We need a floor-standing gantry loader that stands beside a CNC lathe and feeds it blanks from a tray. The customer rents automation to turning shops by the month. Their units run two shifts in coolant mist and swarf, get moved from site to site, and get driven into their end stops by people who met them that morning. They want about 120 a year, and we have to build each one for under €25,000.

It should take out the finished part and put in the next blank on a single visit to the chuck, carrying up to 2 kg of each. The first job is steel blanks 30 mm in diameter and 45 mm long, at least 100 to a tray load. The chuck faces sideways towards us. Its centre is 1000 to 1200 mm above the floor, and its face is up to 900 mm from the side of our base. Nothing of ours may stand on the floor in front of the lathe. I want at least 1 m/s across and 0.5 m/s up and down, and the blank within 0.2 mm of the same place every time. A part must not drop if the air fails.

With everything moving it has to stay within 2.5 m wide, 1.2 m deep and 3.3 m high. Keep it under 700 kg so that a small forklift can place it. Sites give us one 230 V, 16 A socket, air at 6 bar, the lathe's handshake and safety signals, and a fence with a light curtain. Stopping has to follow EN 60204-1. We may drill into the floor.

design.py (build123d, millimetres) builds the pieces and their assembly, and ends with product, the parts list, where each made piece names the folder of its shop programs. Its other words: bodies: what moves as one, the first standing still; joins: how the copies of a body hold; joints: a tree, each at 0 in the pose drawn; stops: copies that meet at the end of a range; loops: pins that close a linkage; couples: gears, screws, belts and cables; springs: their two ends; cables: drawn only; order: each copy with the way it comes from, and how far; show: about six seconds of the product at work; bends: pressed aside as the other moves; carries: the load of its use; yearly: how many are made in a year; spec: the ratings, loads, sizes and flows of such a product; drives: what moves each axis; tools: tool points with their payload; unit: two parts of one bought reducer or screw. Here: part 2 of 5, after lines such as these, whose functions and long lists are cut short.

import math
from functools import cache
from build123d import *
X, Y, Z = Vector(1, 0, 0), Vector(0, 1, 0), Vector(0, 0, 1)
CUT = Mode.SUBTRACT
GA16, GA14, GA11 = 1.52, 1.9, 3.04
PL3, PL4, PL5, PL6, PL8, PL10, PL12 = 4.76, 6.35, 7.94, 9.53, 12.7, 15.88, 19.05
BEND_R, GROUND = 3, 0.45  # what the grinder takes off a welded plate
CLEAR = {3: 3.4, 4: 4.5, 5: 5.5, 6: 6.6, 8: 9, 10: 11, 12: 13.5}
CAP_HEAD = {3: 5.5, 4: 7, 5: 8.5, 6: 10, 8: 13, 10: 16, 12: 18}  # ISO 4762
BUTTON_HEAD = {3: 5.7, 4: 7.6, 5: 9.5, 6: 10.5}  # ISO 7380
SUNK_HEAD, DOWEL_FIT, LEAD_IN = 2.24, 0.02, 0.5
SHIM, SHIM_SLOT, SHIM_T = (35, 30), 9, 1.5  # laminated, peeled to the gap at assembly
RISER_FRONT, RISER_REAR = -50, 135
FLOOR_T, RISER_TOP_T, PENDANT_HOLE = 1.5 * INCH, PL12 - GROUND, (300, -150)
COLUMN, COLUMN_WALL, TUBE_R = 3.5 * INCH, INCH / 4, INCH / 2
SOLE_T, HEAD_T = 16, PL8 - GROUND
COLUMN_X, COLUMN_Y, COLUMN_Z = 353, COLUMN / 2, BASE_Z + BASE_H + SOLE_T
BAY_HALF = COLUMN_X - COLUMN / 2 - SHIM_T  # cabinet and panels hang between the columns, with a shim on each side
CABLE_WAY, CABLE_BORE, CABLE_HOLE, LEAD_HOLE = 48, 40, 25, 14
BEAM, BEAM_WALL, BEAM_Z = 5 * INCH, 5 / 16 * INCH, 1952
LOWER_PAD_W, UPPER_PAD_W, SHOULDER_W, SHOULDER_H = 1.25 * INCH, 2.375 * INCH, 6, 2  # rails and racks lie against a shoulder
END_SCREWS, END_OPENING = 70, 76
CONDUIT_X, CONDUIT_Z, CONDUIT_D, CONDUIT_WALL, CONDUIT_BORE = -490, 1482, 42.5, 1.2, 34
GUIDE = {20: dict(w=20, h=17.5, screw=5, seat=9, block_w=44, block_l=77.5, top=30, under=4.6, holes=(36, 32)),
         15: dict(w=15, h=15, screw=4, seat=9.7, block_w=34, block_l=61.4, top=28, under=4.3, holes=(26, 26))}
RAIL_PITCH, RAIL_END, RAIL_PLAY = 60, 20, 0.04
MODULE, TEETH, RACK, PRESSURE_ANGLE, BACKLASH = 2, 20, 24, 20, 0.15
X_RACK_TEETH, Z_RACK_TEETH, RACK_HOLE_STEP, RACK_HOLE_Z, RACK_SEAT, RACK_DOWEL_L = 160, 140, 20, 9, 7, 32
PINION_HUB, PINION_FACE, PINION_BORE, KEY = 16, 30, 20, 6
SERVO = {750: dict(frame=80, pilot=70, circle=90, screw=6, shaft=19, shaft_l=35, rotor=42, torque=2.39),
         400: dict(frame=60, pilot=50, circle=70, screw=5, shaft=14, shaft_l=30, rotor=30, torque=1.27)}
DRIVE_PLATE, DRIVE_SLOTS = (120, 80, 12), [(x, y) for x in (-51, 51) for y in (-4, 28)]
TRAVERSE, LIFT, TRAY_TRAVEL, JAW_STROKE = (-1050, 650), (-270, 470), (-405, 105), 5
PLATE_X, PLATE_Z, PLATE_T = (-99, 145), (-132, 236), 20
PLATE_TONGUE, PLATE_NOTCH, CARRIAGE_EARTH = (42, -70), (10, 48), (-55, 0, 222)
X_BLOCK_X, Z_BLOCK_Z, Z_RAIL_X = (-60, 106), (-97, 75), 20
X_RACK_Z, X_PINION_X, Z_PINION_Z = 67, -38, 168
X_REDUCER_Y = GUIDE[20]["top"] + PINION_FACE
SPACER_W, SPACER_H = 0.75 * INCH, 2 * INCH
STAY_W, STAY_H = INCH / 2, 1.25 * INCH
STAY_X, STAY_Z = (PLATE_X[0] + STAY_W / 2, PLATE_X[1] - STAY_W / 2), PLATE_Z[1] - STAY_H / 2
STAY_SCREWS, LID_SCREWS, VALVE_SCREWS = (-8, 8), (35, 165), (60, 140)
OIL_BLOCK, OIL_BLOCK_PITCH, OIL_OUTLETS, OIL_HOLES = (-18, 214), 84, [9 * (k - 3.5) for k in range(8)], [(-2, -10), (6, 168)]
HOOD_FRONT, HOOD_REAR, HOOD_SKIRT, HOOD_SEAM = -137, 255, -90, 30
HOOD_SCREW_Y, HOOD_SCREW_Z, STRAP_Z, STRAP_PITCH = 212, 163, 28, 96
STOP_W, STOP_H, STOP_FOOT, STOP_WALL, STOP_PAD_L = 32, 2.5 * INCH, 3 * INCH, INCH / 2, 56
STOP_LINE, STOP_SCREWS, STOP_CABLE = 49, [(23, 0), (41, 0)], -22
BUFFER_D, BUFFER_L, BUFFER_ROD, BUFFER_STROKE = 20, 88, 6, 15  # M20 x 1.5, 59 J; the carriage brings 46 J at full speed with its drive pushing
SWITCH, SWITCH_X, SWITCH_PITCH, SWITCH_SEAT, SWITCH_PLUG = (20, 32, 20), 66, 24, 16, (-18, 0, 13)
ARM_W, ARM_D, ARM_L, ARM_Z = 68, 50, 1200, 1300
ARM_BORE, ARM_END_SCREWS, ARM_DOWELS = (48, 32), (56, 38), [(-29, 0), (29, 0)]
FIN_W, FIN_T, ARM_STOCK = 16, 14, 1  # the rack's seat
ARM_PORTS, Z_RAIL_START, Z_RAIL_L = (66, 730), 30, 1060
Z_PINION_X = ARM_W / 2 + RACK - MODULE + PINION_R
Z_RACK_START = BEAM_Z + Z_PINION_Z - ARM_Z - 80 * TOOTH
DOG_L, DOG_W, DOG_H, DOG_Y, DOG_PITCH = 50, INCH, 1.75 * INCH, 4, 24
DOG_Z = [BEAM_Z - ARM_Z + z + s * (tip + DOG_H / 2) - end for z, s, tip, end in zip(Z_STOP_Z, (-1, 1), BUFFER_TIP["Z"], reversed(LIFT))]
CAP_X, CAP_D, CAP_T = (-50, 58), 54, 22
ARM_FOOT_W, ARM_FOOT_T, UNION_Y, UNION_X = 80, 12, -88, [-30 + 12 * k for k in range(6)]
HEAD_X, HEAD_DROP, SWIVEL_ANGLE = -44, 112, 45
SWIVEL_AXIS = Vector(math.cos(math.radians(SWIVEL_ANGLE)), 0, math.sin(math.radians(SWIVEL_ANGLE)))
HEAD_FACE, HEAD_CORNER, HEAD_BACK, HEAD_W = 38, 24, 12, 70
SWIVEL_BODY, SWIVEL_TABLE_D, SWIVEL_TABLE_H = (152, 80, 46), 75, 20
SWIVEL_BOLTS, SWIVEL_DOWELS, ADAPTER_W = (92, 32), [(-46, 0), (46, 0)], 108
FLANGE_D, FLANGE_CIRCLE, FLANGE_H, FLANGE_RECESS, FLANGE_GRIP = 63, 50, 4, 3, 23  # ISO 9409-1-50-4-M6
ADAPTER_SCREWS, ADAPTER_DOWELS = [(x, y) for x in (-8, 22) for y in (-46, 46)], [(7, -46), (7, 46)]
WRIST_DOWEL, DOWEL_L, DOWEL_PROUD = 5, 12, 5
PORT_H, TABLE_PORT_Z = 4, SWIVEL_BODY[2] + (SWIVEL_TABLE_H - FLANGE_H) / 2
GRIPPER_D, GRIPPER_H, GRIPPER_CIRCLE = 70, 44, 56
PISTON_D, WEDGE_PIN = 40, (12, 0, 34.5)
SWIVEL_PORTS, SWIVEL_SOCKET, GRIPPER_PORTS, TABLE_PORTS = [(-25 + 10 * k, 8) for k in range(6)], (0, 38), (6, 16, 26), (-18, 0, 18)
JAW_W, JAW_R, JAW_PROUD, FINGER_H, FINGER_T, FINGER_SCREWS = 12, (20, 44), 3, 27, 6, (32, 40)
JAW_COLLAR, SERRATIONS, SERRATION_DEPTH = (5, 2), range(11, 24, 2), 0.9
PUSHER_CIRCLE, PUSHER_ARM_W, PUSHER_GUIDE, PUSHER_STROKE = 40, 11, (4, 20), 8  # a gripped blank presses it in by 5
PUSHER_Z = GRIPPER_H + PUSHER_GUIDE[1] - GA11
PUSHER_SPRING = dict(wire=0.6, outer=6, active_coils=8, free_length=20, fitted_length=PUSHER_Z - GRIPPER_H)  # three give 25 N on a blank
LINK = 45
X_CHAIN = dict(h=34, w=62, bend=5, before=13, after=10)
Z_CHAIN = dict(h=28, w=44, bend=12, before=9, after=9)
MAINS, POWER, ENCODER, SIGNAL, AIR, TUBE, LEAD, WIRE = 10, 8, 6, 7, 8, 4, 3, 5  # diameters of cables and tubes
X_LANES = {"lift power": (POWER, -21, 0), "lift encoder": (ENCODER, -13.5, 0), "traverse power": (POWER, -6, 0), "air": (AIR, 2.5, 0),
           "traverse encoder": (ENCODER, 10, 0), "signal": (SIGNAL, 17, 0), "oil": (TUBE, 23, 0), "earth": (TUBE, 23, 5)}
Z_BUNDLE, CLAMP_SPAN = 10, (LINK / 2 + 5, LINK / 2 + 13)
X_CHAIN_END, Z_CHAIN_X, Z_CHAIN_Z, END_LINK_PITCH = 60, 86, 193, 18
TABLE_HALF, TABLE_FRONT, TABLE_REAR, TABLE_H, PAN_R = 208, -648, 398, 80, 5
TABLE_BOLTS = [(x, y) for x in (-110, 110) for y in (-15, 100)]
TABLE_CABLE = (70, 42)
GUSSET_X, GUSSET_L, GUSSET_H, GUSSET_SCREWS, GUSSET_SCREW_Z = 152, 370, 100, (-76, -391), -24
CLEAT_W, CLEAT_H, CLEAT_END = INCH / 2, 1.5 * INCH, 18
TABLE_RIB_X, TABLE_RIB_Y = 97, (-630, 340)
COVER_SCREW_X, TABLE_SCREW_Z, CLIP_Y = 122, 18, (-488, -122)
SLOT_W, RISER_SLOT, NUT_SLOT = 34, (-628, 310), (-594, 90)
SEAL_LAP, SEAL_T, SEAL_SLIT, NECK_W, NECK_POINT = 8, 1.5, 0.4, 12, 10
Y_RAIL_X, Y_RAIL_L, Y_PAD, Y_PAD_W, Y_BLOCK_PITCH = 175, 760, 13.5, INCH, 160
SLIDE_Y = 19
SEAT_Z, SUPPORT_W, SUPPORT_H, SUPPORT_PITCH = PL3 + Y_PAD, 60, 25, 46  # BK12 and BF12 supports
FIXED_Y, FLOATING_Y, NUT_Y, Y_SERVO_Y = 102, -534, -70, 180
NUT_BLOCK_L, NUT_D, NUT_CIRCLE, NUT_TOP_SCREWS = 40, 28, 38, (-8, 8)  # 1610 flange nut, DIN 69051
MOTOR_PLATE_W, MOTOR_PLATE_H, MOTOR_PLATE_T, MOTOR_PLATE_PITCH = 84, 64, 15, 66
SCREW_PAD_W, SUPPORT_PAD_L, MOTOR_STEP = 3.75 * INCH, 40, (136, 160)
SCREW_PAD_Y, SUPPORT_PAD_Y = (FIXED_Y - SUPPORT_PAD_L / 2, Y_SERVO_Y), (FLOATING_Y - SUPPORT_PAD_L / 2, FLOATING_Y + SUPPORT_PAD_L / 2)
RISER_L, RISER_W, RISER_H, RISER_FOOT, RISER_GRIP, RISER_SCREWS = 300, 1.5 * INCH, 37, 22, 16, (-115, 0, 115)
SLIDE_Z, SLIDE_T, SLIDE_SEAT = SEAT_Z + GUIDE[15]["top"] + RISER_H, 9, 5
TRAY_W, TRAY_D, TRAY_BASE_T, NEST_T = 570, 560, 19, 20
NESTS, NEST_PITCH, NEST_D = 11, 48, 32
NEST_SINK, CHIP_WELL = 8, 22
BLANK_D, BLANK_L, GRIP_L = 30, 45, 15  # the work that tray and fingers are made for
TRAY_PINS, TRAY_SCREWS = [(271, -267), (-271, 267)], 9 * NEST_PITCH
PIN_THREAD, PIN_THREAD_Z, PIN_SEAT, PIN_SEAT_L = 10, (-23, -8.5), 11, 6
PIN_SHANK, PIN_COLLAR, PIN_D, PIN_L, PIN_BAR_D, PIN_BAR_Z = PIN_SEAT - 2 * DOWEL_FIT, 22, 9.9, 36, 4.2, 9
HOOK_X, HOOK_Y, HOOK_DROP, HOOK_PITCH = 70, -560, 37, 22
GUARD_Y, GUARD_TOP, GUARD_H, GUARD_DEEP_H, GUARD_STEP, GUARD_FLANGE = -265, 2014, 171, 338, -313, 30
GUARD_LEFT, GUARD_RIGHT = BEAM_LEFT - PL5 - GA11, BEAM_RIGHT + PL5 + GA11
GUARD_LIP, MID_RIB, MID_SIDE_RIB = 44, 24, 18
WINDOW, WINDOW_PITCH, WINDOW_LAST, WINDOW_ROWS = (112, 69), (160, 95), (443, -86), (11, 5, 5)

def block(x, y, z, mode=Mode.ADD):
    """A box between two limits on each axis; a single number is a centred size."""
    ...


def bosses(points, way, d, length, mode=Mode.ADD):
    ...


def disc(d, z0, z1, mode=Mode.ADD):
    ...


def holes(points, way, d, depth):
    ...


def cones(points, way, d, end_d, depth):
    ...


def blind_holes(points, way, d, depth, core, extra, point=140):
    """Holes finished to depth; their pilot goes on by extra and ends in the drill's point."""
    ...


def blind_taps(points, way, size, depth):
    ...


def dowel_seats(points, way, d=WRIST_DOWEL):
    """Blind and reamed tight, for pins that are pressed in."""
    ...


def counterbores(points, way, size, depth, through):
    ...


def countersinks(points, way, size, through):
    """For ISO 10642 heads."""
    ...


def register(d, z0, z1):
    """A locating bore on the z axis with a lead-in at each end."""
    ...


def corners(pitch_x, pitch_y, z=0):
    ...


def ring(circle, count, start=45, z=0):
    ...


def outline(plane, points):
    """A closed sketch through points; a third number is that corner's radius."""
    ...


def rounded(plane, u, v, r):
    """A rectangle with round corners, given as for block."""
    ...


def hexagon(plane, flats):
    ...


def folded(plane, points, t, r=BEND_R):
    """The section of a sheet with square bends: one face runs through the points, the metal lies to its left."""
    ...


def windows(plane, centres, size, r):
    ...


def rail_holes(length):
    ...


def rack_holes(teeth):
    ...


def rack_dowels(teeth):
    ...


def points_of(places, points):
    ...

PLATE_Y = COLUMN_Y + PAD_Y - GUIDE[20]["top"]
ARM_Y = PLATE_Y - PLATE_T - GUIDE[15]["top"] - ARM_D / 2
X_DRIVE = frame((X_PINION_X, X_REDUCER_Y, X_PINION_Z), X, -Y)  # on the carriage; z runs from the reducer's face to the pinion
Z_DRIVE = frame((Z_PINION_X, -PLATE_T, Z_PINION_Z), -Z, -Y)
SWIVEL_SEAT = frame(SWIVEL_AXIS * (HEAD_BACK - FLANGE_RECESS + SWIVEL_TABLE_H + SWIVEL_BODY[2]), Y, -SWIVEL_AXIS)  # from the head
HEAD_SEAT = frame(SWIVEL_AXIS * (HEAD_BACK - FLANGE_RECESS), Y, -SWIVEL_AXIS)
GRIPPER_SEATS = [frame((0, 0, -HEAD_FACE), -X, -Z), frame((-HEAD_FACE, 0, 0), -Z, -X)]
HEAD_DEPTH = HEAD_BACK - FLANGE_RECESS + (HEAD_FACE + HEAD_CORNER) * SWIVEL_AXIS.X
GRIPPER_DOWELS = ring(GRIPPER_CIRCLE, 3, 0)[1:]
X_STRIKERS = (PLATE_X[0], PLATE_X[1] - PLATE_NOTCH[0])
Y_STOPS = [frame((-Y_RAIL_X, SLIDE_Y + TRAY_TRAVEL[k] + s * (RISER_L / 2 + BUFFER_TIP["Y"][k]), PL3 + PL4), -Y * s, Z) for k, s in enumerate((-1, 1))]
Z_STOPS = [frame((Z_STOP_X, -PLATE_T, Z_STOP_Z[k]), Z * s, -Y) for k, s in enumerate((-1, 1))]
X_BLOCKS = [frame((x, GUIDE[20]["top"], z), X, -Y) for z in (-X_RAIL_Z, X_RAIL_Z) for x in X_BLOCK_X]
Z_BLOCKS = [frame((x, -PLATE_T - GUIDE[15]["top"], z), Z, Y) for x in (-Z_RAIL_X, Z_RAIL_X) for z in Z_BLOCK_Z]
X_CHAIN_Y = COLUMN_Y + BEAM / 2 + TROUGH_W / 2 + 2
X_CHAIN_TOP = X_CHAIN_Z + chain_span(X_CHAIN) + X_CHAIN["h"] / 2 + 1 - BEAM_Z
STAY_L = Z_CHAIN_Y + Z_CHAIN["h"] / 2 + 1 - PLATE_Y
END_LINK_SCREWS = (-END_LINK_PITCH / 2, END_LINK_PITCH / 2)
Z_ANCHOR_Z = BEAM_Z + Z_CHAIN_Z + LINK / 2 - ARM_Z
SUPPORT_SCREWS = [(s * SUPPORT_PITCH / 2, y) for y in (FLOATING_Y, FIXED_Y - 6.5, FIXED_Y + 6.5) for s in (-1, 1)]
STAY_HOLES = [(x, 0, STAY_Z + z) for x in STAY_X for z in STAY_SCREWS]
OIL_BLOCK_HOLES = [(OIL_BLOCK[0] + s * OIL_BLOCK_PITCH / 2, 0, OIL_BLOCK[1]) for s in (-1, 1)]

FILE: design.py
def make_carriage_plate():
    with BuildPart() as part:
        (left, right), (low, high), (half, shoulder) = PLATE_X, PLATE_Z, PLATE_TONGUE
        shape = [(left, high), (left, shoulder, 4), (-half, shoulder, 8), (-half, low, 4), (half, low, 4), (half, shoulder, 8), (right, shoulder, 4), (right, high)]
        extrude(outline(Plane.XZ, shape), PLATE_T, dir=-Y)
        extrude(rounded(Plane.XZ, (X_STRIKERS[1], right + 10), PLATE_NOTCH[1], 8), PLATE_T, dir=-Y, mode=CUT)  # the right buffer strikes here
        extrude(windows(Plane.XZ, [(Z_PINION_X, Z_PINION_Z)], (84, 82), 8), PLATE_T, dir=-Y, mode=CUT)
        counterbores(points_of(X_BLOCKS, corners(*GUIDE[20]["holes"], GUIDE[20]["top"] + PLATE_T)), Y, 5, 9, PLATE_T)
        counterbores(points_of(Z_BLOCKS, corners(*GUIDE[15]["holes"], GUIDE[15]["top"] + PLATE_T)), -Y, 4, 8, PLATE_T)
        holes([(p.X, 0, p.Z) for p in points_of([X_DRIVE, Z_DRIVE], DRIVE_SLOTS)], -Y, 6, PLATE_T)
        holes(points_of(Z_STOPS, STOP_SCREWS), Y, 8, PLATE_T)
        holes(points_of(Z_STOPS[1:], [(STOP_CABLE, 0)]), Y, LEAD_HOLE, PLATE_T)
        holes(STAY_HOLES, -Y, CLEAR[5], PLATE_T)
        holes(OIL_BLOCK_HOLES, -Y, 5, PLATE_T)
        holes([(x, 0, z) for x, z in OIL_HOLES], -Y, 9, PLATE_T)
        for x, way in zip(PLATE_X, (X, -X)):
            blind_taps([(x, -PLATE_T / 2, z) for z in (STRAP_Z + 12, HOOD_SCREW_Z)], way, 4, 10)
    return part.part


def make_drive_spacer():
    low, high = DRIVE_SLOTS[0][1], DRIVE_SLOTS[1][1]
    length = X_REDUCER_Y - DRIVE_PLATE[2]
    with BuildPart() as part:
        block(SPACER_W, SPACER_H, (0, length))
        holes([(0, s * (high - low) / 2, 0) for s in (-1, 1)], Z, CLEAR[6], length)
    return part.part


def make_carriage_stay():
    with BuildPart() as part:
        block(STAY_W, (0, STAY_L), STAY_H)
        for y, way in ((0, Y), (STAY_L, -Y)):
            blind_taps([(0, y, z) for z in STAY_SCREWS], way, 5, 12)
        blind_taps([(0, y, STAY_H / 2) for y in LID_SCREWS], -Z, 4, 10)
        holes([(-STAY_W / 2, y, -6) for y in (*VALVE_SCREWS, HOOD_SCREW_Y)], X, 4, STAY_W)
    return part.part


def make_chain_plate():
    """Ties the stays together and holds one end of each chain"""
    tab = X_CHAIN_END + LINK / 2
    with BuildPart() as part:
        extrude(rounded(Plane.XZ, (PLATE_X[0] + 0.5, PLATE_X[1] - 0.5), (PLATE_Z[1] - 56, PLATE_Z[1] - 0.5), 2), GA11, dir=Y)
        extrude(folded(Plane.YZ.offset(tab - 20), [(-60, X_CHAIN_TOP), (GA11, X_CHAIN_TOP), (GA11, PLATE_Z[1] - 56)], GA11), 36, dir=X)
        holes(STAY_HOLES + [CARRIAGE_EARTH], Y, CLEAR[5], GA11)
        holes([(Z_CHAIN_X + x, 0, Z_CHAIN_Z + LINK / 2) for x in END_LINK_SCREWS], Y, CLEAR[4], GA11)
        holes([(tab, X_CHAIN_Y - PLATE_Y - STAY_L + y, X_CHAIN_TOP) for y in END_LINK_SCREWS], Z, CLEAR[4], GA11)
    return part.part


HOOD_X = (PLATE_X[0] - GA16, PLATE_X[1] + GA16)
HOOD_SCREWS = [(-PLATE_T / 2, HOOD_SCREW_Z), (HOOD_SCREW_Y, STAY_Z - 6), (-PLATE_T / 2, STRAP_Z + 12)]


def hood_wall(path, x, rear_edge):
    """One side of the hood, stepped to clear the buffer, the rack and the beam."""
    with BuildPart() as part:
        extrude(folded(Plane.XY.offset(HOOD_SKIRT), path, GA16), PLATE_Z[1] - HOOD_SKIRT, dir=Z)
        steps = [(-PLATE_T - 8, HOOD_SKIRT), (-PLATE_T - 8, STRAP_Z - 4), (-1, STRAP_Z - 4), (-1, 97), (110, 97), (110, rear_edge), (HOOD_REAR, rear_edge), (HOOD_REAR, HOOD_SKIRT)]
        extrude(outline(Plane.YZ, steps), 200, both=True, mode=CUT)
        holes([(x, y, z) for y, z in HOOD_SCREWS], X, CLEAR[4], GA16)
    return part.part


def make_hood_left():
    left, right = HOOD_X
    with BuildPart() as part:
        add(hood_wall([(right, HOOD_REAR), (left, HOOD_REAR), (left, HOOD_FRONT), (left + HOOD_SEAM, HOOD_FRONT)], left, 70))
        holes([(left, HOOD_SCREWS[2][0] - STRAP_PITCH, HOOD_SCREWS[2][1])], X, CLEAR[4], GA16)
    return part.part


def make_hood_right():
    left, right = HOOD_X
    return hood_wall([(left + HOOD_SEAM + 0.5, HOOD_FRONT), (right, HOOD_FRONT), (right, HOOD_REAR - 2)], PLATE_X[1], 128)


def make_hood_lid():
    left, right = HOOD_X
    notch_x, notch_y = Z_CHAIN_X - Z_CHAIN["w"] / 2 - 6, STAY_L - Z_CHAIN["h"] - 10
    with BuildPart() as part:
        extrude(outline(Plane.XY, [(left, -PLATE_T, 2), (right, -PLATE_T, 2), (right, notch_y, 2), (notch_x, notch_y, 4), (notch_x, HOOD_REAR, 2), (left, HOOD_REAR, 4)]), GA16, dir=Z)
        holes([(x, y, 0) for x in STAY_X for y in LID_SCREWS], Z, CLEAR[4], GA16)
    return part.part


def make_hood_strap():
    with BuildPart() as part:
        with BuildSketch():
            SlotCenterToCenter(STRAP_PITCH, 14)
        extrude(amount=GA16)
        holes([(s * STRAP_PITCH / 2, 0, 0) for s in (-1, 1)], Z, CLEAR[4], GA16)
    return part.part


def make_valve_manifold():
    """Three valves with two coils each on a sub-base, which lies on z = 0"""
    pitch = VALVE_SCREWS[1] - VALVE_SCREWS[0]
    with BuildPart() as part:
        block(pitch + 14, (-44, 12), (0, 20))
        for x in (-20, 0, 20):
            block((x - 9, x + 9), (-48, 16), (20, 46))
            bosses([(x, -26, 46), (x, -6, 46)], Z, 10, 8)
        holes([(s * pitch / 2, 0, 0) for s in (-1, 1)], Z, CLEAR[4], 20)
    return part.part


def make_oil_distributor():
    with BuildPart() as part:
        block(OIL_BLOCK_PITCH + 12, 18, (0, 15))
        disc(8, 15, 25)
        bosses([(x, 9, 7.5) for x in OIL_OUTLETS], Y, 7, 8)
        holes([(s * OIL_BLOCK_PITCH / 2, 0, 0) for s in (-1, 1)], Z, CLEAR[5], 15)
    return part.part


# ---------------------------------------------------------------- stops and chains

SWITCH_SCREWS = [(0, s * SWITCH_PITCH / 2) for s in (-1, 1)]
AT_SWITCH = Pos(SWITCH_X, 0, STOP_WALL)


def make_stop_bracket():
    """The striker comes from +x, and passes over the switch on the foot before it meets the buffer in the upright"""
    with BuildPart() as part:
        section = [(0, 0), (STOP_FOOT, 0), (STOP_FOOT, STOP_WALL), (STOP_WALL, STOP_WALL), (STOP_WALL, STOP_H), (0, STOP_H)]
        extrude(outline(Plane.XZ, section), STOP_W / 2, both=True)
        holes(STOP_SCREWS, Z, CLEAR[8], STOP_WALL)
        holes(points_of([AT_SWITCH], SWITCH_SCREWS), -Z, 3, STOP_WALL)
        holes([(0, 0, STOP_WALL + SWITCH_PLUG[2])], X, 11, STOP_WALL)  # for the switch's plug
        holes([(0, 0, STOP_LINE)], X, BUFFER_D, STOP_WALL)  # M20 x 1.5
    return part.part


def make_stop_pad():
    """Gives a tray stop's screws their thread"""
    with BuildPart() as part:
        extrude(rounded(Plane.XY, (0, STOP_PAD_L), STOP_W, 3), PL4, dir=-Z)
        holes(STOP_SCREWS, -Z, 8, PL4)
    return part.part


def make_buffer():
    """z = 0 is the tip of its rod, which is drawn out and in one with the body"""
    with BuildPart() as part:
        disc(BUFFER_D, -BUFFER_L, -BUFFER_STROKE)
        chamfer(part.edges().filter_by(GeomType.CIRCLE), 1)
        for s in (-1, 1):  # spanner flats
            block(BUFFER_D, (s * 8.5, s * BUFFER_D), (-BUFFER_L, 6 - BUFFER_L), CUT)
        disc(BUFFER_ROD, -BUFFER_STROKE, 0)
    return part.part


def make_limit_switch():
    """It senses through its top."""
    length, width, h = SWITCH
    with BuildPart() as part:
        extrude(rounded(Plane.XY, length, width, 2), h, dir=Z)
        bosses([SWITCH_PLUG], X, 8, -SWITCH_PLUG[0])
        counterbores([(*p, h) for p in SWITCH_SCREWS], -Z, 3, h - SWITCH_SEAT, h)
    return part.part


def chain_link(chain, end=False):
    """Eyes at the origin, pins one pitch along x. An end link has a floor for two screws, and a narrow bar beside them."""
    h, half, wall, pin = chain["h"], chain["w"] / 2, 5, 10
    lap = h / 2 + 1
    with BuildPart() as part:
        block((lap, LINK - lap), h, (half - wall, half))
        block((0, lap), h, (half - 2.4, half))
        disc(h, half - 2.4, half)
        disc(pin + 0.2, half - 2.4, half, CUT)
        block((LINK - lap, LINK), h, (half - wall, half - 2.6))
        bosses([(LINK, 0, half - wall)], Z, h, 2.4)
        bosses([(LINK, 0, half - wall)], Z, pin, wall)
        mirror(about=Plane.XY)
        bar = (LINK / 2 - 13, LINK / 2 + 13)
        block(CLAMP_SPAN if end else bar, (h / 2 - 3, h / 2), 2 * (half - wall))
        block(bar, (-h / 2 - 1, 4 - h / 2) if end else (-h / 2, 3 - h / 2), 2 * (half - wall))
        if end:
            countersinks([(LINK / 2, 4 - h / 2, z) for z in END_LINK_SCREWS], -Y, 4, 5)
    return part.part


Z_LANES = [(TUBE, u, v) for u, v, _ in ring(Z_BUNDLE, 6, 0)] + [(WIRE, 0, 0)]


def cable_clamp(chain, lanes):
    """A rubber insert in a chain's end link that takes the pull off the plugs."""
    with BuildPart() as part:
        block(CLAMP_SPAN, (4 - chain["h"] / 2, chain["h"] / 2 - 3), chain["w"] - 10)
        for d, across, inward in lanes:
            holes([(0, inward, across)], X, d, LINK)
    return part.part


def make_x_cable_clamp():
    return cable_clamp(X_CHAIN, [(d, -lane, inward) for d, lane, inward in X_LANES.values()])


def make_z_cable_clamp():
    return cable_clamp(Z_CHAIN, Z_LANES)


# Hole, bore and wall; one without a bore shuts a hand hole
GROMMETS = {"Table grommet": (CABLE_BORE, 37, PL3 + RISER_TOP_T), "Air grommet": (22, 20, COLUMN_WALL), "Cabinet grommet": (CABLE_WAY, 44, GA14 + SHIM_T + COLUMN_WALL),
            "Sensor grommet": (LEAD_HOLE, 11, COLUMN_WALL), "Arm grommet": (CABLE_HOLE, 22, (ARM_D - ARM_BORE[1]) / 2), "Beam grommet": (LEAD_HOLE, 11, BEAM_WALL),
            "Carriage grommet": (LEAD_HOLE, 11, PLATE_T), "Column grommet": (CABLE_HOLE, 22, BEAM_WALL + HEAD_T),
            "Column blind grommet": (CABLE_WAY, 0, COLUMN_WALL), "Beam blind grommet": (CABLE_WAY, 0, BEAM_WALL)}


def grommet(hole, bore, wall):
    with BuildPart() as part:
        r = hole / 2
        revolve(outline(Plane.XZ, [(bore / 2, 1.5), (r + 2, 1.5, 1), (r + 2, 0), (r, 0), (r, -wall), (r + 0.4, -wall), (r - 0.4, -wall - 2), (bore / 2, -wall - 2)]), Axis.Z)
    return part.part


FITTING_SEAT = 8
CONDUIT_PATH = [(-BAY_HALF - FITTING_SEAT, CONDUIT_Z), (-380, CONDUIT_Z), (-492, 1524), (-539, 1640), (-512, 1755), (CONDUIT_X, 1845), (CONDUIT_X, BEAM_Z - BEAM / 2 - FITTING_SEAT)]


def conduit_line():
    p = CONDUIT_PATH
    with BuildLine(Plane.XZ) as line:
        Line(p[0], p[1])
        Spline(*p[1:-1], tangents=[(-1, 0), (0, 1)])
        Line(p[-2], p[-1])
    return line.wire()


def make_conduit():
    line = conduit_line()
    with BuildPart() as part:
        with BuildSketch(Plane(line @ 0, z_dir=-X)):
            Circle(CONDUIT_D / 2)
            Circle(CONDUIT_D / 2 - CONDUIT_WALL, mode=CUT)
        sweep(path=line)
    return part.part


def make_conduit_fitting():
    with BuildPart() as part:
        extrude(hexagon(Plane.XY, 50), FITTING_SEAT)
        disc(49, FITTING_SEAT, 34)
        disc(40, -9, 0)
        disc(CONDUIT_D + 0.2, FITTING_SEAT, 34, CUT)
        disc(CONDUIT_BORE, -9, FITTING_SEAT, CUT)
    return part.part


# ---------------------------------------------------------------- arm and wrist

ARM_RACK_Y = PLATE_Y - PLATE_T - PINION_FACE - RACK / 2 - ARM_Y
FIN_X, FIN_Y = ARM_W / 2 + FIN_W, ARM_RACK_Y - RACK / 2
ARM_BACK, ARM_RIB = ARM_D / 2 + SHOULDER_H, Z_RAIL_X - GUIDE[15]["w"] / 2
ARM_SEATS = [((s * ARM_RIB, s * ARM_W / 2), (ARM_D / 2, ARM_BACK), (0, ARM_L)) for s in (-1, 1)] + [((ARM_W / 2, FIN_X), (FIN_Y, ARM_BACK), (0, ARM_L))]


def arm_section():
    """As extruded, with stock on the seats of the rails and the rack."""
    half, front = ARM_W / 2, -ARM_D / 2
    shape = outline(Plane.XY, [(-half, front, 2), (half, front, 2), (half, FIN_Y - FIN_T, 2), (FIN_X, FIN_Y - FIN_T, 2), (FIN_X, FIN_Y + ARM_STOCK, 0.8),
                               (half + ARM_STOCK, FIN_Y + ARM_STOCK, 0.8), (half + ARM_STOCK, ARM_BACK, 0.8), (-half, ARM_BACK, 0.8)])
    with BuildSketch() as sketch:
        add(shape)
        RectangleRounded(*ARM_BORE, 2, mode=CUT)
    return sketch.sketch


def make_arm():
    side_wall, wall = (ARM_W - ARM_BORE[0]) / 2, (ARM_D - ARM_BORE[1]) / 2
    with BuildPart() as part:
        extrude(arm_section(), ARM_L)
        for seat in ARM_SEATS:
            block(*seat, CUT)
        holes([(s * Z_RAIL_X, ARM_D / 2, Z_RAIL_START + z) for s in (-1, 1) for z in rail_holes(Z_RAIL_L)], -Y, 4, wall)
        for d, along in ((6, rack_holes), (6 - DOWEL_FIT, rack_dowels)):
            holes([(ARM_W / 2 + RACK_HOLE_Z, FIN_Y, Z_RACK_START + z) for z in along(Z_RACK_TEETH)], -Y, d, FIN_T)
        holes([(-ARM_W / 2, DOG_Y, z + s * DOG_PITCH / 2) for z in DOG_Z for s in (-1, 1)], X, 6, side_wall)
        holes([(x, -ARM_D / 2, Z_ANCHOR_Z) for x in (-15, 15)], Y, 5, wall)
        holes([(0, -ARM_D / 2, z) for z in ARM_PORTS], Y, CABLE_HOLE, wall)
        blind_taps(corners(*ARM_END_SCREWS), Z, 6, 16)
        blind_taps(corners(*ARM_END_SCREWS, ARM_L), -Z, 6, 16)
        dowel_seats(ARM_DOWELS, Z)
    return part.part


def make_arm_cap():
    with BuildPart() as part:
        extrude(rounded(Plane.XY, CAP_X, CAP_D, 3), CAP_T, dir=Z)
        counterbores(corners(*ARM_END_SCREWS, CAP_T), -Z, 6, 9, CAP_T)
    return part.part


def make_arm_stop():
    with BuildPart() as part:
        block((-DOG_L, 0), DOG_W, DOG_H)
        holes([(0, 0, s * DOG_PITCH / 2) for s in (-1, 1)], -X, CLEAR[6], DOG_L)
    return part.part


def make_chain_anchor():
    with BuildPart() as part:
        extrude(rounded(Plane.XZ, (-28, Z_CHAIN_X + 20), 30, 3), GA11, dir=-Y)
        holes([(x, 0, 0) for x in (-15, 15)], -Y, CLEAR[5], GA11)
        holes([(Z_CHAIN_X + x, 0, 0) for x in END_LINK_SCREWS], -Y, CLEAR[4], GA11)
    return part.part


def make_arm_foot():
    with BuildPart() as part:
        extrude(rounded(Plane.XY, ARM_FOOT_W, (UNION_Y - 10, ADAPTER_W / 2), 4), ARM_FOOT_T, dir=-Z)
        counterbores(corners(*ARM_END_SCREWS, -ARM_FOOT_T), Z, 6, 6.5, ARM_FOOT_T)
        holes(ADAPTER_SCREWS, -Z, CLEAR[6], ARM_FOOT_T)
        holes(ARM_DOWELS + ADAPTER_DOWELS, -Z, WRIST_DOWEL + DOWEL_FIT, ARM_FOOT_T)
        holes([(x, UNION_Y, 0) for x in UNION_X], -Z, 8, ARM_FOOT_T)
    return part.part


def make_air_union():
    with BuildPart() as part:
        extrude(hexagon(Plane.XY.rotated((0, 0, 30)), 10), 6)
        disc(9, 6, 16)
        disc(8, -20, 0)
        disc(4.1, -20, 16, CUT)
    return part.part


def make_wrist_adapter():
    top = HEAD_DROP - ARM_FOOT_T
    high, low = sorted(points_of([SWIVEL_SEAT], [(0, s * SWIVEL_BODY[1] / 2) for s in (-1, 1)]), key=lambda p: p.X)
    with BuildPart() as part:
        extrude(outline(Plane.XZ, [(high.X, top), (high.X, high.Z), (low.X, low.Z), (low.X + 2.5, low.Z), (low.X + 2.5, top)]), ADAPTER_W / 2, both=True)
        blind_taps(points_of([SWIVEL_SEAT], corners(*SWIVEL_BOLTS)), SWIVEL_AXIS, 6, 14)
        blind_taps([(x - HEAD_X, y, top) for x, y in ADAPTER_SCREWS], -Z, 6, 15)
        dowel_seats(points_of([SWIVEL_SEAT], SWIVEL_DOWELS), SWIVEL_AXIS)
        dowel_seats([(x - HEAD_X, y, top) for x, y in ADAPTER_DOWELS], -Z)
    return part.part


def make_swivel_body():
    length, width, h = SWIVEL_BODY
    with BuildPart() as part:
        block(length, width, (0, h))
        chamfer(part.edges().filter_by(Axis.X), 2)
        bosses([(-length / 2, y, 28) for y in (-20, 20)], -X, 14, 28)  # shock absorbers
        bosses([(-length / 2, y, 28) for y in (-20, 20)], -X, 20, 5)
        bosses([(-length / 2, *p) for p in (*SWIVEL_PORTS, SWIVEL_SOCKET)], -X, 8, PORT_H)
        disc(40.06, 10, h, CUT)
        disc(50.06, 9.95, 25.05, CUT)
        counterbores(corners(*SWIVEL_BOLTS, h), -Z, 6, 7, h)
        holes(SWIVEL_DOWELS, Z, WRIST_DOWEL + DOWEL_FIT, DOWEL_PROUD + 1)
    return part.part


def make_swivel_table():
    h = SWIVEL_BODY[2]
    top = h + SWIVEL_TABLE_H
    with BuildPart() as part:
        disc(50, 10, 25)
        disc(40, 25, h + 1)
        disc(SWIVEL_TABLE_D, h + 1, top - FLANGE_H)
        disc(FLANGE_D - 0.03, top - FLANGE_H, top)
        chamfer(part.edges().sort_by(Axis.Z)[-1], LEAD_IN)
        for angle in TABLE_PORTS:  # outlets of the feed-through
            way = X.rotate(Axis.Z, angle)
            bosses([Z * TABLE_PORT_Z - way * (SWIVEL_TABLE_D / 2 + PORT_H)], way, 8, SWIVEL_TABLE_D + 2 * PORT_H)
        holes(ring(FLANGE_CIRCLE, 4, 0, top), -Z, 6, 14)
        holes(ring(FLANGE_CIRCLE, 1, z=top), -Z, 6 + DOWEL_FIT, DOWEL_PROUD + 1)
    return part.part


def make_gripper_head():
    edge = GRIPPER_D / 2
    back = HEAD_BACK / SWIVEL_AXIS.X - edge
    with BuildPart() as part:
        section = [(-HEAD_CORNER, -HEAD_FACE), (edge, -HEAD_FACE), (edge, back), (back, edge), (-HEAD_FACE, edge), (-HEAD_FACE, -HEAD_CORNER)]
        extrude(outline(Plane.XZ, section), HEAD_W / 2, both=True)
        holes([SWIVEL_AXIS * HEAD_BACK], -SWIVEL_AXIS, FLANGE_D, FLANGE_RECESS)
        cones([SWIVEL_AXIS * HEAD_BACK], -SWIVEL_AXIS, FLANGE_D + 2 * LEAD_IN, FLANGE_D, LEAD_IN)
        holes(points_of([HEAD_SEAT], ring(FLANGE_CIRCLE, 4, 0)), -SWIVEL_AXIS, CLEAR[6], HEAD_DEPTH)
        holes(points_of([HEAD_SEAT], ring(FLANGE_CIRCLE, 2, 90, FLANGE_GRIP)), -SWIVEL_AXIS, CAP_HEAD[6] + 1, HEAD_DEPTH)  # two heads lie under the grippers
        dowel_seats(points_of([HEAD_SEAT], ring(FLANGE_CIRCLE, 1)), -SWIVEL_AXIS, 6)
        for seat, way in zip(GRIPPER_SEATS, (Z, X)):
            blind_taps(points_of([seat], ring(GRIPPER_CIRCLE, 3, 60)), way, 5, 10)
            dowel_seats(points_of([seat], GRIPPER_DOWELS), way)
    return part.part


def jaw_section(play=0):
    half, top = JAW_W / 2 + play, GRIPPER_H + JAW_PROUD
    side = [(half + 3, top - 15 - play), (half + 3, top - 9 + play), (half, top - 9 + play), (half, top)]
    return outline(Plane.YZ, side + [(-y, z) for y, z in reversed(side)])


def make_gripper_body():
    with BuildPart() as part:
        disc(GRIPPER_D, 0, GRIPPER_H)
        chamfer(part.edges().sort_by(Axis.Z)[-1], 1.5)
        for k in range(3):
            turn = Rot(Z=120 * k)
            extrude(turn * Pos(JAW_R[0] - JAW_STROKE, 0, 0) * jaw_section(0.03), GRIPPER_D, dir=(turn * Pos(X)).position, mode=CUT)
        counterbores(ring(GRIPPER_CIRCLE, 3, 60, GRIPPER_H), -Z, 5, 7, GRIPPER_H)
        bosses([(0, -GRIPPER_D / 2 + 2, z) for z in GRIPPER_PORTS], -Y, 8, PORT_H + 2)
        disc(PISTON_D + 0.06, 12 - JAW_STROKE, 20, CUT)
        disc(10.06, 20, 26, CUT)
        disc(32, 25.5, GRIPPER_H - 1, CUT)
        holes(GRIPPER_DOWELS, Z, WRIST_DOWEL + DOWEL_FIT, DOWEL_PROUD + 1)
        holes(ring(PUSHER_CIRCLE, 3, 60, GRIPPER_H), -Z, 3, 7)
        disc(10, GRIPPER_H, PUSHER_Z - PUSHER_STROKE)  # the pusher's stop
    return part.part


def make_gripper_piston():
    """Its three wedges draw the jaws in as it goes down."""
    r, _, z = WEDGE_PIN
    with BuildSketch(Plane.XZ) as wedge:
        with Locations((0, 31)):
            Rectangle(r + 2.9, 11.5, align=Align.MIN)
        with Locations((r - JAW_STROKE / 2, z + JAW_STROKE / 2)):
            SlotCenterToCenter(JAW_STROKE * math.sqrt(2), 3.05, rotation=135, mode=CUT)
    with BuildPart() as part:
        disc(PISTON_D, 12, 20)
        disc(10, 20, 31)
        for k in range(3):
            extrude(Rot(Z=120 * k) * wedge.sketch, 1.95, both=True)
    return part.part


def make_gripper_jaw():
    with BuildPart() as part:
        extrude(Pos(JAW_R[0], 0, 0) * jaw_section(), JAW_R[1] - JAW_R[0], dir=X)
        bosses([(x, 0, GRIPPER_H + JAW_PROUD) for x in FINGER_SCREWS], Z, *JAW_COLLAR)  # centring sleeves
        holes([(x, 0, GRIPPER_H + JAW_PROUD + JAW_COLLAR[1]) for x in FINGER_SCREWS], -Z, 3, 10)
        r, _, z = WEDGE_PIN
        for side in (-1, 1):
            block((r - 2.5, JAW_R[0]), (2 * side, 4 * side), (z - 2.5, z + 2.5))
        bosses([(r, -2, z)], Y, 3, 4)
    return part.part


FINGER_R = (BLANK_D + JAW_STROKE) / 2


def finger_blank():
    inner, back, outer = FINGER_R, FINGER_R + FINGER_T, JAW_R[1]
    with BuildPart() as part:
        shape = [(inner, 0), (outer, 0), (outer, FINGER_T), (back, FINGER_T, 2.5), (back, FINGER_H - 4), (back - 2, FINGER_H), (inner + 1, FINGER_H), (inner, FINGER_H - 2)]
        extrude(outline(Plane.XZ, shape), JAW_W / 2, both=True)
        holes([(x, 0, 0) for x in FINGER_SCREWS], Z, CLEAR[3], FINGER_T)
    return part.part


def make_finger():
    """Its teeth meet the blank at half stroke."""
    (d, h), depth = JAW_COLLAR, SERRATION_DEPTH
    with BuildPart() as part:
        add(finger_blank())
        for z in SERRATIONS:
            extrude(outline(Plane.XZ, [(FINGER_R, z - depth), (FINGER_R + depth, z), (FINGER_R, z + depth)]), JAW_W, both=True, mode=CUT)
        blind_holes([(x, 0, 0) for x in FINGER_SCREWS], Z, d + DOWEL_FIT, h + 0.2, d - 0.2, 0.5, 118)
    return part.part


def make_pusher():
    """A sprung star between the fingers, which presses the blank onto the chuck's stop"""
    with BuildPart() as part:
        with BuildSketch() as star:
            with PolarLocations(PUSHER_CIRCLE / 4, 3, 60):
                SlotCenterToCenter(PUSHER_CIRCLE / 2, PUSHER_ARM_W)
            fillet(star.vertices().sort_by_distance((0, 0, 0))[:3], 4)
        extrude(amount=GA11)
        holes(ring(PUSHER_CIRCLE, 3, 60), Z, PUSHER_GUIDE[0] + 0.3, GA11)
    return part.part


def make_pusher_spring():
    s = PUSHER_SPRING
    return washer(s["outer"] - 2 * s["wire"], s["outer"], s["fitted_length"])


def make_pusher_guide():
    d, length = PUSHER_GUIDE
    with BuildPart() as part:
        disc(3, -6, 0)
        disc(d, 0, length)
        disc(7, length, length + 3)
        extrude(hexagon(Plane.XY.offset(length + 3), 2), 2, dir=-Z, mode=CUT)
    return part.part


# ---------------------------------------------------------------- table and tray

HOOK_SCREWS = [(HOOK_X + s * HOOK_PITCH / 2, HOOK_Y + 22, 0) for s in (-1, 1)]
MOTOR_PLATE_SCREWS = [(s * MOTOR_PLATE_PITCH / 2, Y_SERVO_Y - MOTOR_PLATE_T / 2, 0) for s in (-1, 1)]


def make_table_pan():
    top = TABLE_H - GA14
    with BuildPart() as part:
        section = folded(Plane.XZ.offset(-TABLE_FRONT), [(-TABLE_HALF, top), (-TABLE_HALF, 0), (TABLE_HALF, 0), (TABLE_HALF, top)], PL3, PAN_R)
        extrude(section, TABLE_REAR - TABLE_FRONT, dir=Y)
        fillet(part.edges().filter_by(Axis.X).group_by(Axis.Z)[-1], BEND_R + 1)
        holes(TABLE_BOLTS, Z, CLEAR[10], PL3)
        holes([TABLE_CABLE], Z, CABLE_BORE, PL3)
        holes(MOTOR_PLATE_SCREWS, Z, CLEAR[6], PL3)
        holes(points_of(Y_STOPS, STOP_SCREWS), -Z, 8, PL3 + PL4)
        holes(HOOK_SCREWS, Z, 4, PL3)
        holes([(-TABLE_HALF, y, TABLE_SCREW_Z) for y in CLIP_Y], X, CLEAR[4], PL3)
    return part.part


def make_table_end():
    with BuildPart() as part:
        extrude(rounded(Plane.XZ, 2 * (TABLE_HALF - PL3), (PL3, TABLE_H - GA14 - BEND_R), PAN_R + 1), PL4, dir=Y)
        holes([(s * COVER_SCREW_X, 0, TABLE_SCREW_Z) for s in (-1, 1)], Y, 6, PL4)
    return part.part


Y_PAD_X = (-GUIDE[15]["w"] / 2 - SHOULDER_W, Y_PAD_W - GUIDE[15]["w"] / 2 - SHOULDER_W)
Y_PAD_SPANS = [(0, 6 * RAIL_PITCH + 2 * RAIL_END), (7 * RAIL_PITCH, Y_RAIL_L)]
Y_RAIL_SEATS = [((-GUIDE[15]["w"] / 2, Y_PAD_X[1]), span, (Y_PAD, PL10)) for span in Y_PAD_SPANS]
MOTOR_SEAT_Z = Y_PAD + SUPPORT_H - MOTOR_PLATE_H / 2
SUPPORT_SEAT = ((-SUPPORT_W / 2, SCREW_PAD_W / 2), SUPPORT_PAD_Y, (Y_PAD, PL10))

SCREW_SEATS = [((-SUPPORT_W / 2, SCREW_PAD_W / 2), (SCREW_PAD_Y[0], MOTOR_STEP[0]), (Y_PAD, PL10)),
               ((-SCREW_PAD_W / 2, SCREW_PAD_W / 2), MOTOR_STEP, (MOTOR_SEAT_Z, PL10)),
               ((-MOTOR_PLATE_W / 2, SCREW_PAD_W / 2), (MOTOR_STEP[1], SCREW_PAD_Y[1]), (MOTOR_SEAT_Z, PL10))]


def table_rail_pad(seat):
    start, end = seat[1]
    with BuildPart() as part:
        block(Y_PAD_X, (start, end), (0, PL10))
        block(*seat, CUT)
        holes([(0, y, 0) for y in rail_holes(Y_RAIL_L) if start < y < end], Z, 4, Y_PAD)
    return part.part


def make_table_rail_pad():
    return table_rail_pad(Y_RAIL_SEATS[0])


def make_rear_rail_pad():
    return table_rail_pad(Y_RAIL_SEATS[1])


def make_screw_pad():
    """Its seats and shoulders put the fixed support and the motor in line"""
    with BuildPart() as part:
        block(SCREW_PAD_W, SCREW_PAD_Y, (0, PL10))
        for seat in SCREW_SEATS:
            block(*seat, CUT)
        holes(SUPPORT_SCREWS[2:], Z, 6, Y_PAD)
        holes(MOTOR_PLATE_SCREWS, Z, CLEAR[6], MOTOR_SEAT_Z)
    return part.part


def make_support_pad():
    """Under the floating support"""
    with BuildPart() as part:
        block(SCREW_PAD_W, SUPPORT_PAD_Y, (0, PL10))
        block(*SUPPORT_SEAT, CUT)
        holes(SUPPORT_SCREWS[:2], Z, 6, Y_PAD)
    return part.part


def make_table_rib():
    """Carries the cover between its slots"""
    with BuildPart() as part:
        block(PL3, TABLE_RIB_Y, (PL3, TABLE_H - GA14))
    return part.part


def make_table_cleat():
    with BuildPart() as part:
        block(CLEAT_W, (GUSSET_SCREWS[1] - CLEAT_END, GUSSET_SCREWS[0] + CLEAT_END), (-CLEAT_H, 0))
        holes([(-CLEAT_W / 2, y, GUSSET_SCREW_Z) for y in GUSSET_SCREWS], X, 8, CLEAT_W)
    return part.part


def make_table_gusset():
    with BuildPart() as part:
        extrude(outline(Plane.YZ, [(0, 0), (-GUSSET_L, 0), (-GUSSET_L, -38, 6), (-233, -GUSSET_H, 10), (0, -GUSSET_H)]), PL5 / 2, both=True)
        holes([(-PL5 / 2, y - RISER_FRONT, GUSSET_SCREW_Z) for y in GUSSET_SCREWS], X, CLEAR[8], PL5)
    return part.part


def make_table_cover():
    front, rear = TABLE_FRONT - GA14, TABLE_REAR + GA14
    with BuildPart() as part:
        extrude(folded(Plane.YZ, [(rear, 0), (rear, TABLE_H), (front, TABLE_H), (front, 0)], GA14), TABLE_HALF, both=True)
        for x, slot in ((-Y_RAIL_X, RISER_SLOT), (0, NUT_SLOT), (Y_RAIL_X, RISER_SLOT)):
            extrude(rounded(Plane((x, 0, TABLE_H)), SLOT_W, slot, 4), GA14, dir=-Z, mode=CUT)
        holes([(s * COVER_SCREW_X, y, TABLE_SCREW_Z) for s in (-1, 1) for y in (front, TABLE_REAR)], Y, CLEAR[6], GA14)
    return part.part


def neck(plane, length, play=0):
    """The section of what rises through a seal: narrow, and pointed to part its lips."""
    x, y = NECK_W / 2 + play, length / 2 + play
    side = [(1 + play, -y), (x, NECK_POINT - y), (x, y - NECK_POINT), (1 + play, y)]
    return outline(plane, side + [(-u, v) for u, v in reversed(side)])


def slot_seal(slot, middle, length):
    """Two lips under a slot of the cover keep fingers and chips out; they are drawn parted round the slide's neck."""
    with BuildPart() as part:
        block(SLOT_W + 2 * SEAL_LAP, (slot[0] - SEAL_LAP, slot[1] + SEAL_LAP), (-SEAL_T, 0))
        block(SEAL_SLIT, slot, (-SEAL_T, 0), CUT)
        extrude(neck(Plane((0, middle, 0)), length, SEAL_SLIT / 2), SEAL_T, dir=-Z, mode=CUT)
    return part.part


def make_cable_clip():
    with BuildPart() as part:
        block((-6, 11), 12, (0, 8))
        holes([(0, 0, 0)], Z, 4, 8)
        holes([(7, -6, 4)], Y, 3, 12)
    return part.part


def support(length, rows):
    """A ball screw's bearing housing about the z axis; -y is its foot."""
    with BuildPart() as part:
        block(SUPPORT_W, (-SUPPORT_H, 7.5), length)
        block(34, (0, 18), length)
        holes([(s * SUPPORT_PITCH / 2, -SUPPORT_H, z) for s in (-1, 1) for z in rows], Y, CLEAR[6], 33)
    return part.part


def make_fixed_support():
    with BuildPart() as part:
        add(support(25, (-6.5, 6.5)))
        disc(23, -13, 13, CUT)
        disc(28, -8, 8, CUT)
    return part.part


def make_floating_support():
    with BuildPart() as part:
        add(support(20, (0,)))
        disc(26, -10, 10, CUT)
    return part.part


def bearing_ring(bore, outside, width, inner):
    """One ring of a ball bearing; the balls count with the inner one."""
    race, gap = (bore + outside) / 2, 0 if inner else 0.04
    with BuildPart() as part:
        if not inner:
            disc(outside, -width / 2, width / 2)
        mode = Mode.ADD if inner else CUT
        disc(race - 2 + gap, -width / 2, width / 2, mode)
        disc(race + 3 + gap, 2 - width / 2 - gap, width / 2 - 2 + gap, mode)
        if inner:
            disc(bore, -width / 2, width / 2, CUT)
        else:
            holes([(0, 0, -width / 2), (0, 0, width / 2 - 0.5)], Z, race + 3, 0.5)
    return part.part


def bearing_pair(inner):
    row = bearing_ring(12, 28, 8, inner)
    with BuildPart() as part:
        with Locations((0, 0, -4), (0, 0, 4)):
            add(row)
    return part.part


SCREW_END = Y_SERVO_Y - 37 - FIXED_Y


def make_ball_screw():
    """z = 0 is the middle of the fixed bearing, and +z points to the motor."""
    far = FLOATING_Y - FIXED_Y
    with BuildPart() as part:
        disc(10, far - 8, SCREW_END)
        chamfer(part.edges().filter_by(GeomType.CIRCLE), 0.8)
        disc(10.01, far - 4, far + 4)  # m5 bearing seat
        disc(11, far - 5.1, far - 4, CUT)
        disc(9.6, far - 5.1, far - 4)  # DIN 471 groove
        disc(16, far + 4, -8)
        disc(12, -8, 25)
    return part.part


def make_screw_locknut():
    with BuildPart() as part:
        disc(17, 8, 14)
        extrude(rounded(Plane.XY.offset(14), 19, 19, 3), 8, dir=Z)
        disc(12, 8, 22, CUT)
    return part.part


def make_coupling():
    with BuildPart() as part:
        disc(30, -14, 20)
        for z in (-1, 5):
            disc(30, z, z + 1.5, CUT)
            disc(22, z, z + 1.5)
        disc(10, -14, 1, CUT)
        disc(SERVO[400]["shaft"], 6, 20, CUT)
        for z in ((-14, -3), (9, 20)):
            block((0, 16), 1.2, z, CUT)
    return part.part


def make_ball_nut():
    with BuildPart() as part:
        disc(48, 0, 10)
        block(50, 40, 30, Mode.INTERSECT)
        disc(NUT_D - 0.04, -47, 0)
        disc(16.06, -47, 10, CUT)
        holes(ring(NUT_CIRCLE, 4), Z, CLEAR[5], 10)
    return part.part


NUT_BLOCK, NUT_TOP = (50, 42), SLIDE_Z - SHIM_T - SEAT_Z - SUPPORT_H


def make_nut_shim():
    """Peeled until the slide lies on its risers without loading the ball nut"""
    with BuildPart() as part:
        block(NECK_W, NUT_BLOCK_L - NECK_POINT, (-SHIM_T, 0))
        holes([(0, y, 0) for y in NUT_TOP_SCREWS], -Z, CLEAR[6], SHIM_T)
    return part.part


def make_nut_bracket():
    """z = 0 is the face under the nut's flange, and +y is up"""
    with BuildPart() as part:
        extrude(rounded(Plane.XY, *NUT_BLOCK, 2), NUT_BLOCK_L, dir=-Z)
        extrude(neck(Plane((0, 0, -NUT_BLOCK_L / 2), X, Y), NUT_BLOCK_L), NUT_TOP, dir=Y)
        register(NUT_D, -NUT_BLOCK_L, 0)
        blind_taps(ring(NUT_CIRCLE, 4), -Z, 5, 12)
        blind_taps([(0, NUT_TOP, z - NUT_BLOCK_L / 2) for z in NUT_TOP_SCREWS], -Y, 6, 13)
    return part.part


def make_motor_plate():
    """z = 0 is the motor's face, and +y is up"""
    with BuildPart() as part:
        x, y = MOTOR_PLATE_W / 2, MOTOR_PLATE_H / 2
        extrude(outline(Plane.XY, [(-x, -y), (x, -y), (x, y, 6), (-x, y, 6)]), MOTOR_PLATE_T, dir=Z)
        register(SERVO[400]["pilot"], 0, MOTOR_PLATE_T)
        holes(ring(SERVO[400]["circle"], 4), Z, 5, MOTOR_PLATE_T)
        blind_taps([(s * MOTOR_PLATE_PITCH / 2, -y, MOTOR_PLATE_T / 2) for s in (-1, 1)], Y, 6, 16)
    return part.part


RISER_BLOCK_SCREWS = points_of([Pos(0, s * Y_BLOCK_PITCH / 2, 0) for s in (-1, 1)], corners(*GUIDE[15]["holes"]))
SLIDE_SCREWS = [(s * Y_RAIL_X, y, SLIDE_SEAT) for s in (-1, 1) for y in RISER_SCREWS] + [(0, NUT_Y - SLIDE_Y + y, SLIDE_SEAT) for y in NUT_TOP_SCREWS]


def make_slide_riser():
    with BuildPart() as part:
        block(RISER_W, RISER_L, (0, RISER_FOOT))
        extrude(neck(Plane.XY, RISER_L), RISER_H, dir=Z)
        counterbores([p + Z * RISER_FOOT for p in RISER_BLOCK_SCREWS], -Z, 4, RISER_FOOT - RISER_GRIP, RISER_FOOT)
        blind_taps([(0, y, RISER_H) for y in RISER_SCREWS], -Z, 6, 13)
    return part.part


def make_slide_plate():
    with BuildPart() as part:
        extrude(rounded(Plane.XY, TRAY_W, TRAY_D, 4), SLIDE_T, dir=Z)
        holes(SLIDE_SCREWS, Z, BUTTON_HEAD[6] + 2, SLIDE_T)  # flat seats and wide holes let risers and nut find their own line
        holes(SLIDE_SCREWS, -Z, 7, SLIDE_T)
        holes(TRAY_PINS, Z, PIN_SEAT + DOWEL_FIT, SLIDE_T)
    return part.part


def make_tray_pin():
    r, shank, end = PIN_THREAD / 2, PIN_SHANK / 2, PIN_THREAD_Z[0]
    with BuildPart() as part:
        shape = [(0, end), (r - 1, end), (r, end + 1), (r, -PIN_SEAT_L - LEAD_IN), (shank, -PIN_SEAT_L), (shank, 0), (PIN_COLLAR / 2, 0), (PIN_COLLAR / 2, TRAY_BASE_T - 1),
                 (PIN_D / 2, TRAY_BASE_T - 1), (PIN_D / 2, PIN_L - 4), (PIN_D / 2 - 2, PIN_L), (0, PIN_L)]
        revolve(outline(Plane.XZ, shape), Axis.Z)
        holes([(-PIN_COLLAR / 2, 0, PIN_BAR_Z)], X, PIN_BAR_D, PIN_COLLAR)  # for a tommy bar
    return part.part


def make_tray_base():
    floors = [place.position + Z * (TRAY_BASE_T - NEST_SINK) for place in GridLocations(NEST_PITCH, NEST_PITCH, NESTS, NESTS)]
    with BuildPart() as part:
        block(TRAY_W - 12, TRAY_D - 12, (0, TRAY_BASE_T))
        chamfer(part.edges().filter_by(Axis.Z).filter_by(lambda edge: edge.center().X * edge.center().Y < 0), 34)  # room for the pins' collars
        holes(floors, Z, NEST_D + 1, NEST_SINK)
        holes(floors, -Z, CHIP_WELL, TRAY_BASE_T)  # the work stands on a rim, and chips fall through
        countersinks(corners(TRAY_SCREWS, TRAY_SCREWS), Z, 6, TRAY_BASE_T)
    return part.part


def make_nest_plate():
    with BuildPart() as part:
        with BuildSketch():
            RectangleRounded(TRAY_W, TRAY_D, 4)
            with GridLocations(NEST_PITCH, NEST_PITCH, NESTS, NESTS):
                Circle(NEST_D / 2, mode=CUT)
        extrude(amount=NEST_T)
        holes(corners(TRAY_SCREWS, TRAY_SCREWS), Z, 6, NEST_T)
        cones([place.position + Z * NEST_T for place in GridLocations(NEST_PITCH, NEST_PITCH, NESTS, NESTS)], -Z, NEST_D + 2 * LEAD_IN, NEST_D, LEAD_IN)
        holes(TRAY_PINS[:1], Z, PIN_D + 0.2, NEST_T)
        with BuildSketch():  # a slot lets the acetal grow with heat
            with Locations(TRAY_PINS[1]):
                SlotCenterToCenter(3, PIN_D + 0.2, rotation=135)
        extrude(amount=NEST_T, mode=CUT)
    return part.part


# ---------------------------------------------------------------- pendant

def make_pendant_hook():
    with BuildPart() as part:
        extrude(folded(Plane.YZ, [(34, 0), (0, 0), (0, -HOOK_DROP), (-30, -HOOK_DROP), (-30, 13 - HOOK_DROP)], GA11), 20, both=True)
        holes([(x - HOOK_X, y - HOOK_Y, 0) for x, y, _ in HOOK_SCREWS], -Z, CLEAR[4], GA11)
    return part.part


PENDANT_T, SCREEN, SCREEN_Y, HANDWHEEL, STOP_BUTTON, KEY_SWITCH = 50, (146, 114), -105, (-6, -272), (-60, -190), (72, -190)
PENDANT_KEYS = [(-36 + 17.5 * i, -200 - 18 * j) for j in range(5) for i in range(5) if j < 3 or i > 3]


def make_pendant_keys():
    with BuildPart() as part:
        block((-44, 42), (-288, -192), (PENDANT_T / 2 - 4, PENDANT_T / 2 - 3))
        extrude(windows(Plane.XY.offset(PENDANT_T / 2 - 3), PENDANT_KEYS, (11, 11), 2), 4.5, dir=Z)
    return part.part


def make_pendant_screen():
    with BuildPart() as part:
        extrude(windows(Plane.XY.offset(PENDANT_T / 2 - 4), [(0, SCREEN_Y)], SCREEN, 3), 2, dir=Z)
    return part.part


def make_pendant():
    """It hangs from the origin, with +y up and its face toward +z."""
    with BuildPart() as part:
        side = [(45, -24, 10), (99, -32, 14), (99, -196, 20), (78, -222, 20), (78, -318, 26)]
        extrude(outline(Plane.XY, side + [(-x, y, r) for x, y, r in reversed(side)]), PENDANT_T / 2, both=True)
        fillet(part.faces().filter_by(Plane.XY).edges(), 7)
        extrude(rounded(Plane.XY, 74, (-36, 12), 12), 7, both=True)
        extrude(rounded(Plane.XY, 52, (-23, 0), 4), 7, both=True, mode=CUT)
        with BuildSketch():  # grip with the enabling switch
            with Locations((-104, -255)):
                Ellipse(30, 50, rotation=28)
        extrude(amount=16, both=True)
        block((-100, -70), (-280, -240), 24)
        bosses([(-52, -304, 0)], Vector(-1, -1, 0), 16, 62)  # cable sleeve
        extrude(windows(Plane.XY.offset(PENDANT_T / 2), [(0, SCREEN_Y)], SCREEN, 3), 4, dir=-Z, mode=CUT)
        add(make_pendant_keys(), mode=CUT)
    return part.part


def knob(collar_d, d, h):
    with BuildPart() as part:
        disc(collar_d, 0, 6)
        disc(d, 6, h)
        fillet(part.edges().sort_by(Axis.Z)[-1], 3)
    return part.part


def make_handwheel():
    with BuildPart() as part:
        add(knob(60, 44, 18))
        bosses([(10, 8, 18)], Z, 9, 12)
    return part.part


# ---------------------------------------------------------------- guards and panels

def make_beam_guard():
    """y = 0 is its face and z = 0 its top."""
    left, right = GUARD_LEFT + GUARD_FLANGE, GUARD_RIGHT - GUARD_FLANGE
    lip_end, bend = GUARD_STEP - 70, BEND_R + GA14
    with BuildPart() as part:
        face = [(left, -bend), (left, bend - GUARD_H), (lip_end, bend - GUARD_H), (lip_end, bend + 2 - GUARD_H), (lip_end + 2, bend + 2 - GUARD_H), (lip_end + 2, -GUARD_H),
                (GUARD_STEP, -GUARD_H, 48), (GUARD_STEP, -GUARD_DEEP_H, 3), (right, -GUARD_DEEP_H), (right, -bend)]
        extrude(outline(Plane.XZ, face), GA14, dir=Y)
        extrude(folded(Plane.YZ.offset(left), [(GUARD_LIP, 0), (0, 0), (0, -20)], GA14), right - left, dir=X)
        extrude(folded(Plane.YZ.offset(left), [(0, 20 - GUARD_H), (0, -GUARD_H), (20, -GUARD_H)], GA14), lip_end - left, dir=X)
        centres = [(WINDOW_LAST[0] - i * WINDOW_PITCH[0], WINDOW_LAST[1] - j * WINDOW_PITCH[1]) for j, count in enumerate(WINDOW_ROWS) for i in range(count)]
        extrude(windows(Plane.XZ, centres, WINDOW, 7), GA14, dir=Y, mode=CUT)
    return part.part


def guard_cap(side, rear_outline, height):
    """An end of the beam guard; x = 0 is its outer face, y and z as on the guard."""
    with BuildPart() as part:
        plane = Plane(origin=(0, 0, 0), x_dir=X * side, z_dir=Z * side)
        extrude(folded(plane, [(-GUARD_FLANGE, 0), (0, 0), (0, 20)], GA11), height, dir=-Z)
        extrude(outline(Plane.YZ, [(20, 0), *[(p[0] - GUARD_Y, *p[1:]) for p in rear_outline], (20, -height)]), GA11, dir=-X * side)
        holes([(0, COLUMN_Y - GUARD_Y + y, BEAM_Z - GUARD_TOP + z) for y, z, _ in corners(END_SCREWS, END_SCREWS)], -X * side, CLEAR[6], GA11)
    return part.part


def make_left_cap():
    return guard_cap(-1, [(178, 0, 2), (178, -24, 2), (115, -24, 2), (115, -46, 2), (165, -46, 2), (165, -127, 2), (-16, -127, 4), (-24, -156, 10), (-87, -GUARD_H, 10)], GUARD_H)


def make_right_cap():
    return guard_cap(1, [(106, 0, 3), (106, -127, 3), (-150, -GUARD_DEEP_H, 10)], GUARD_DEEP_H)
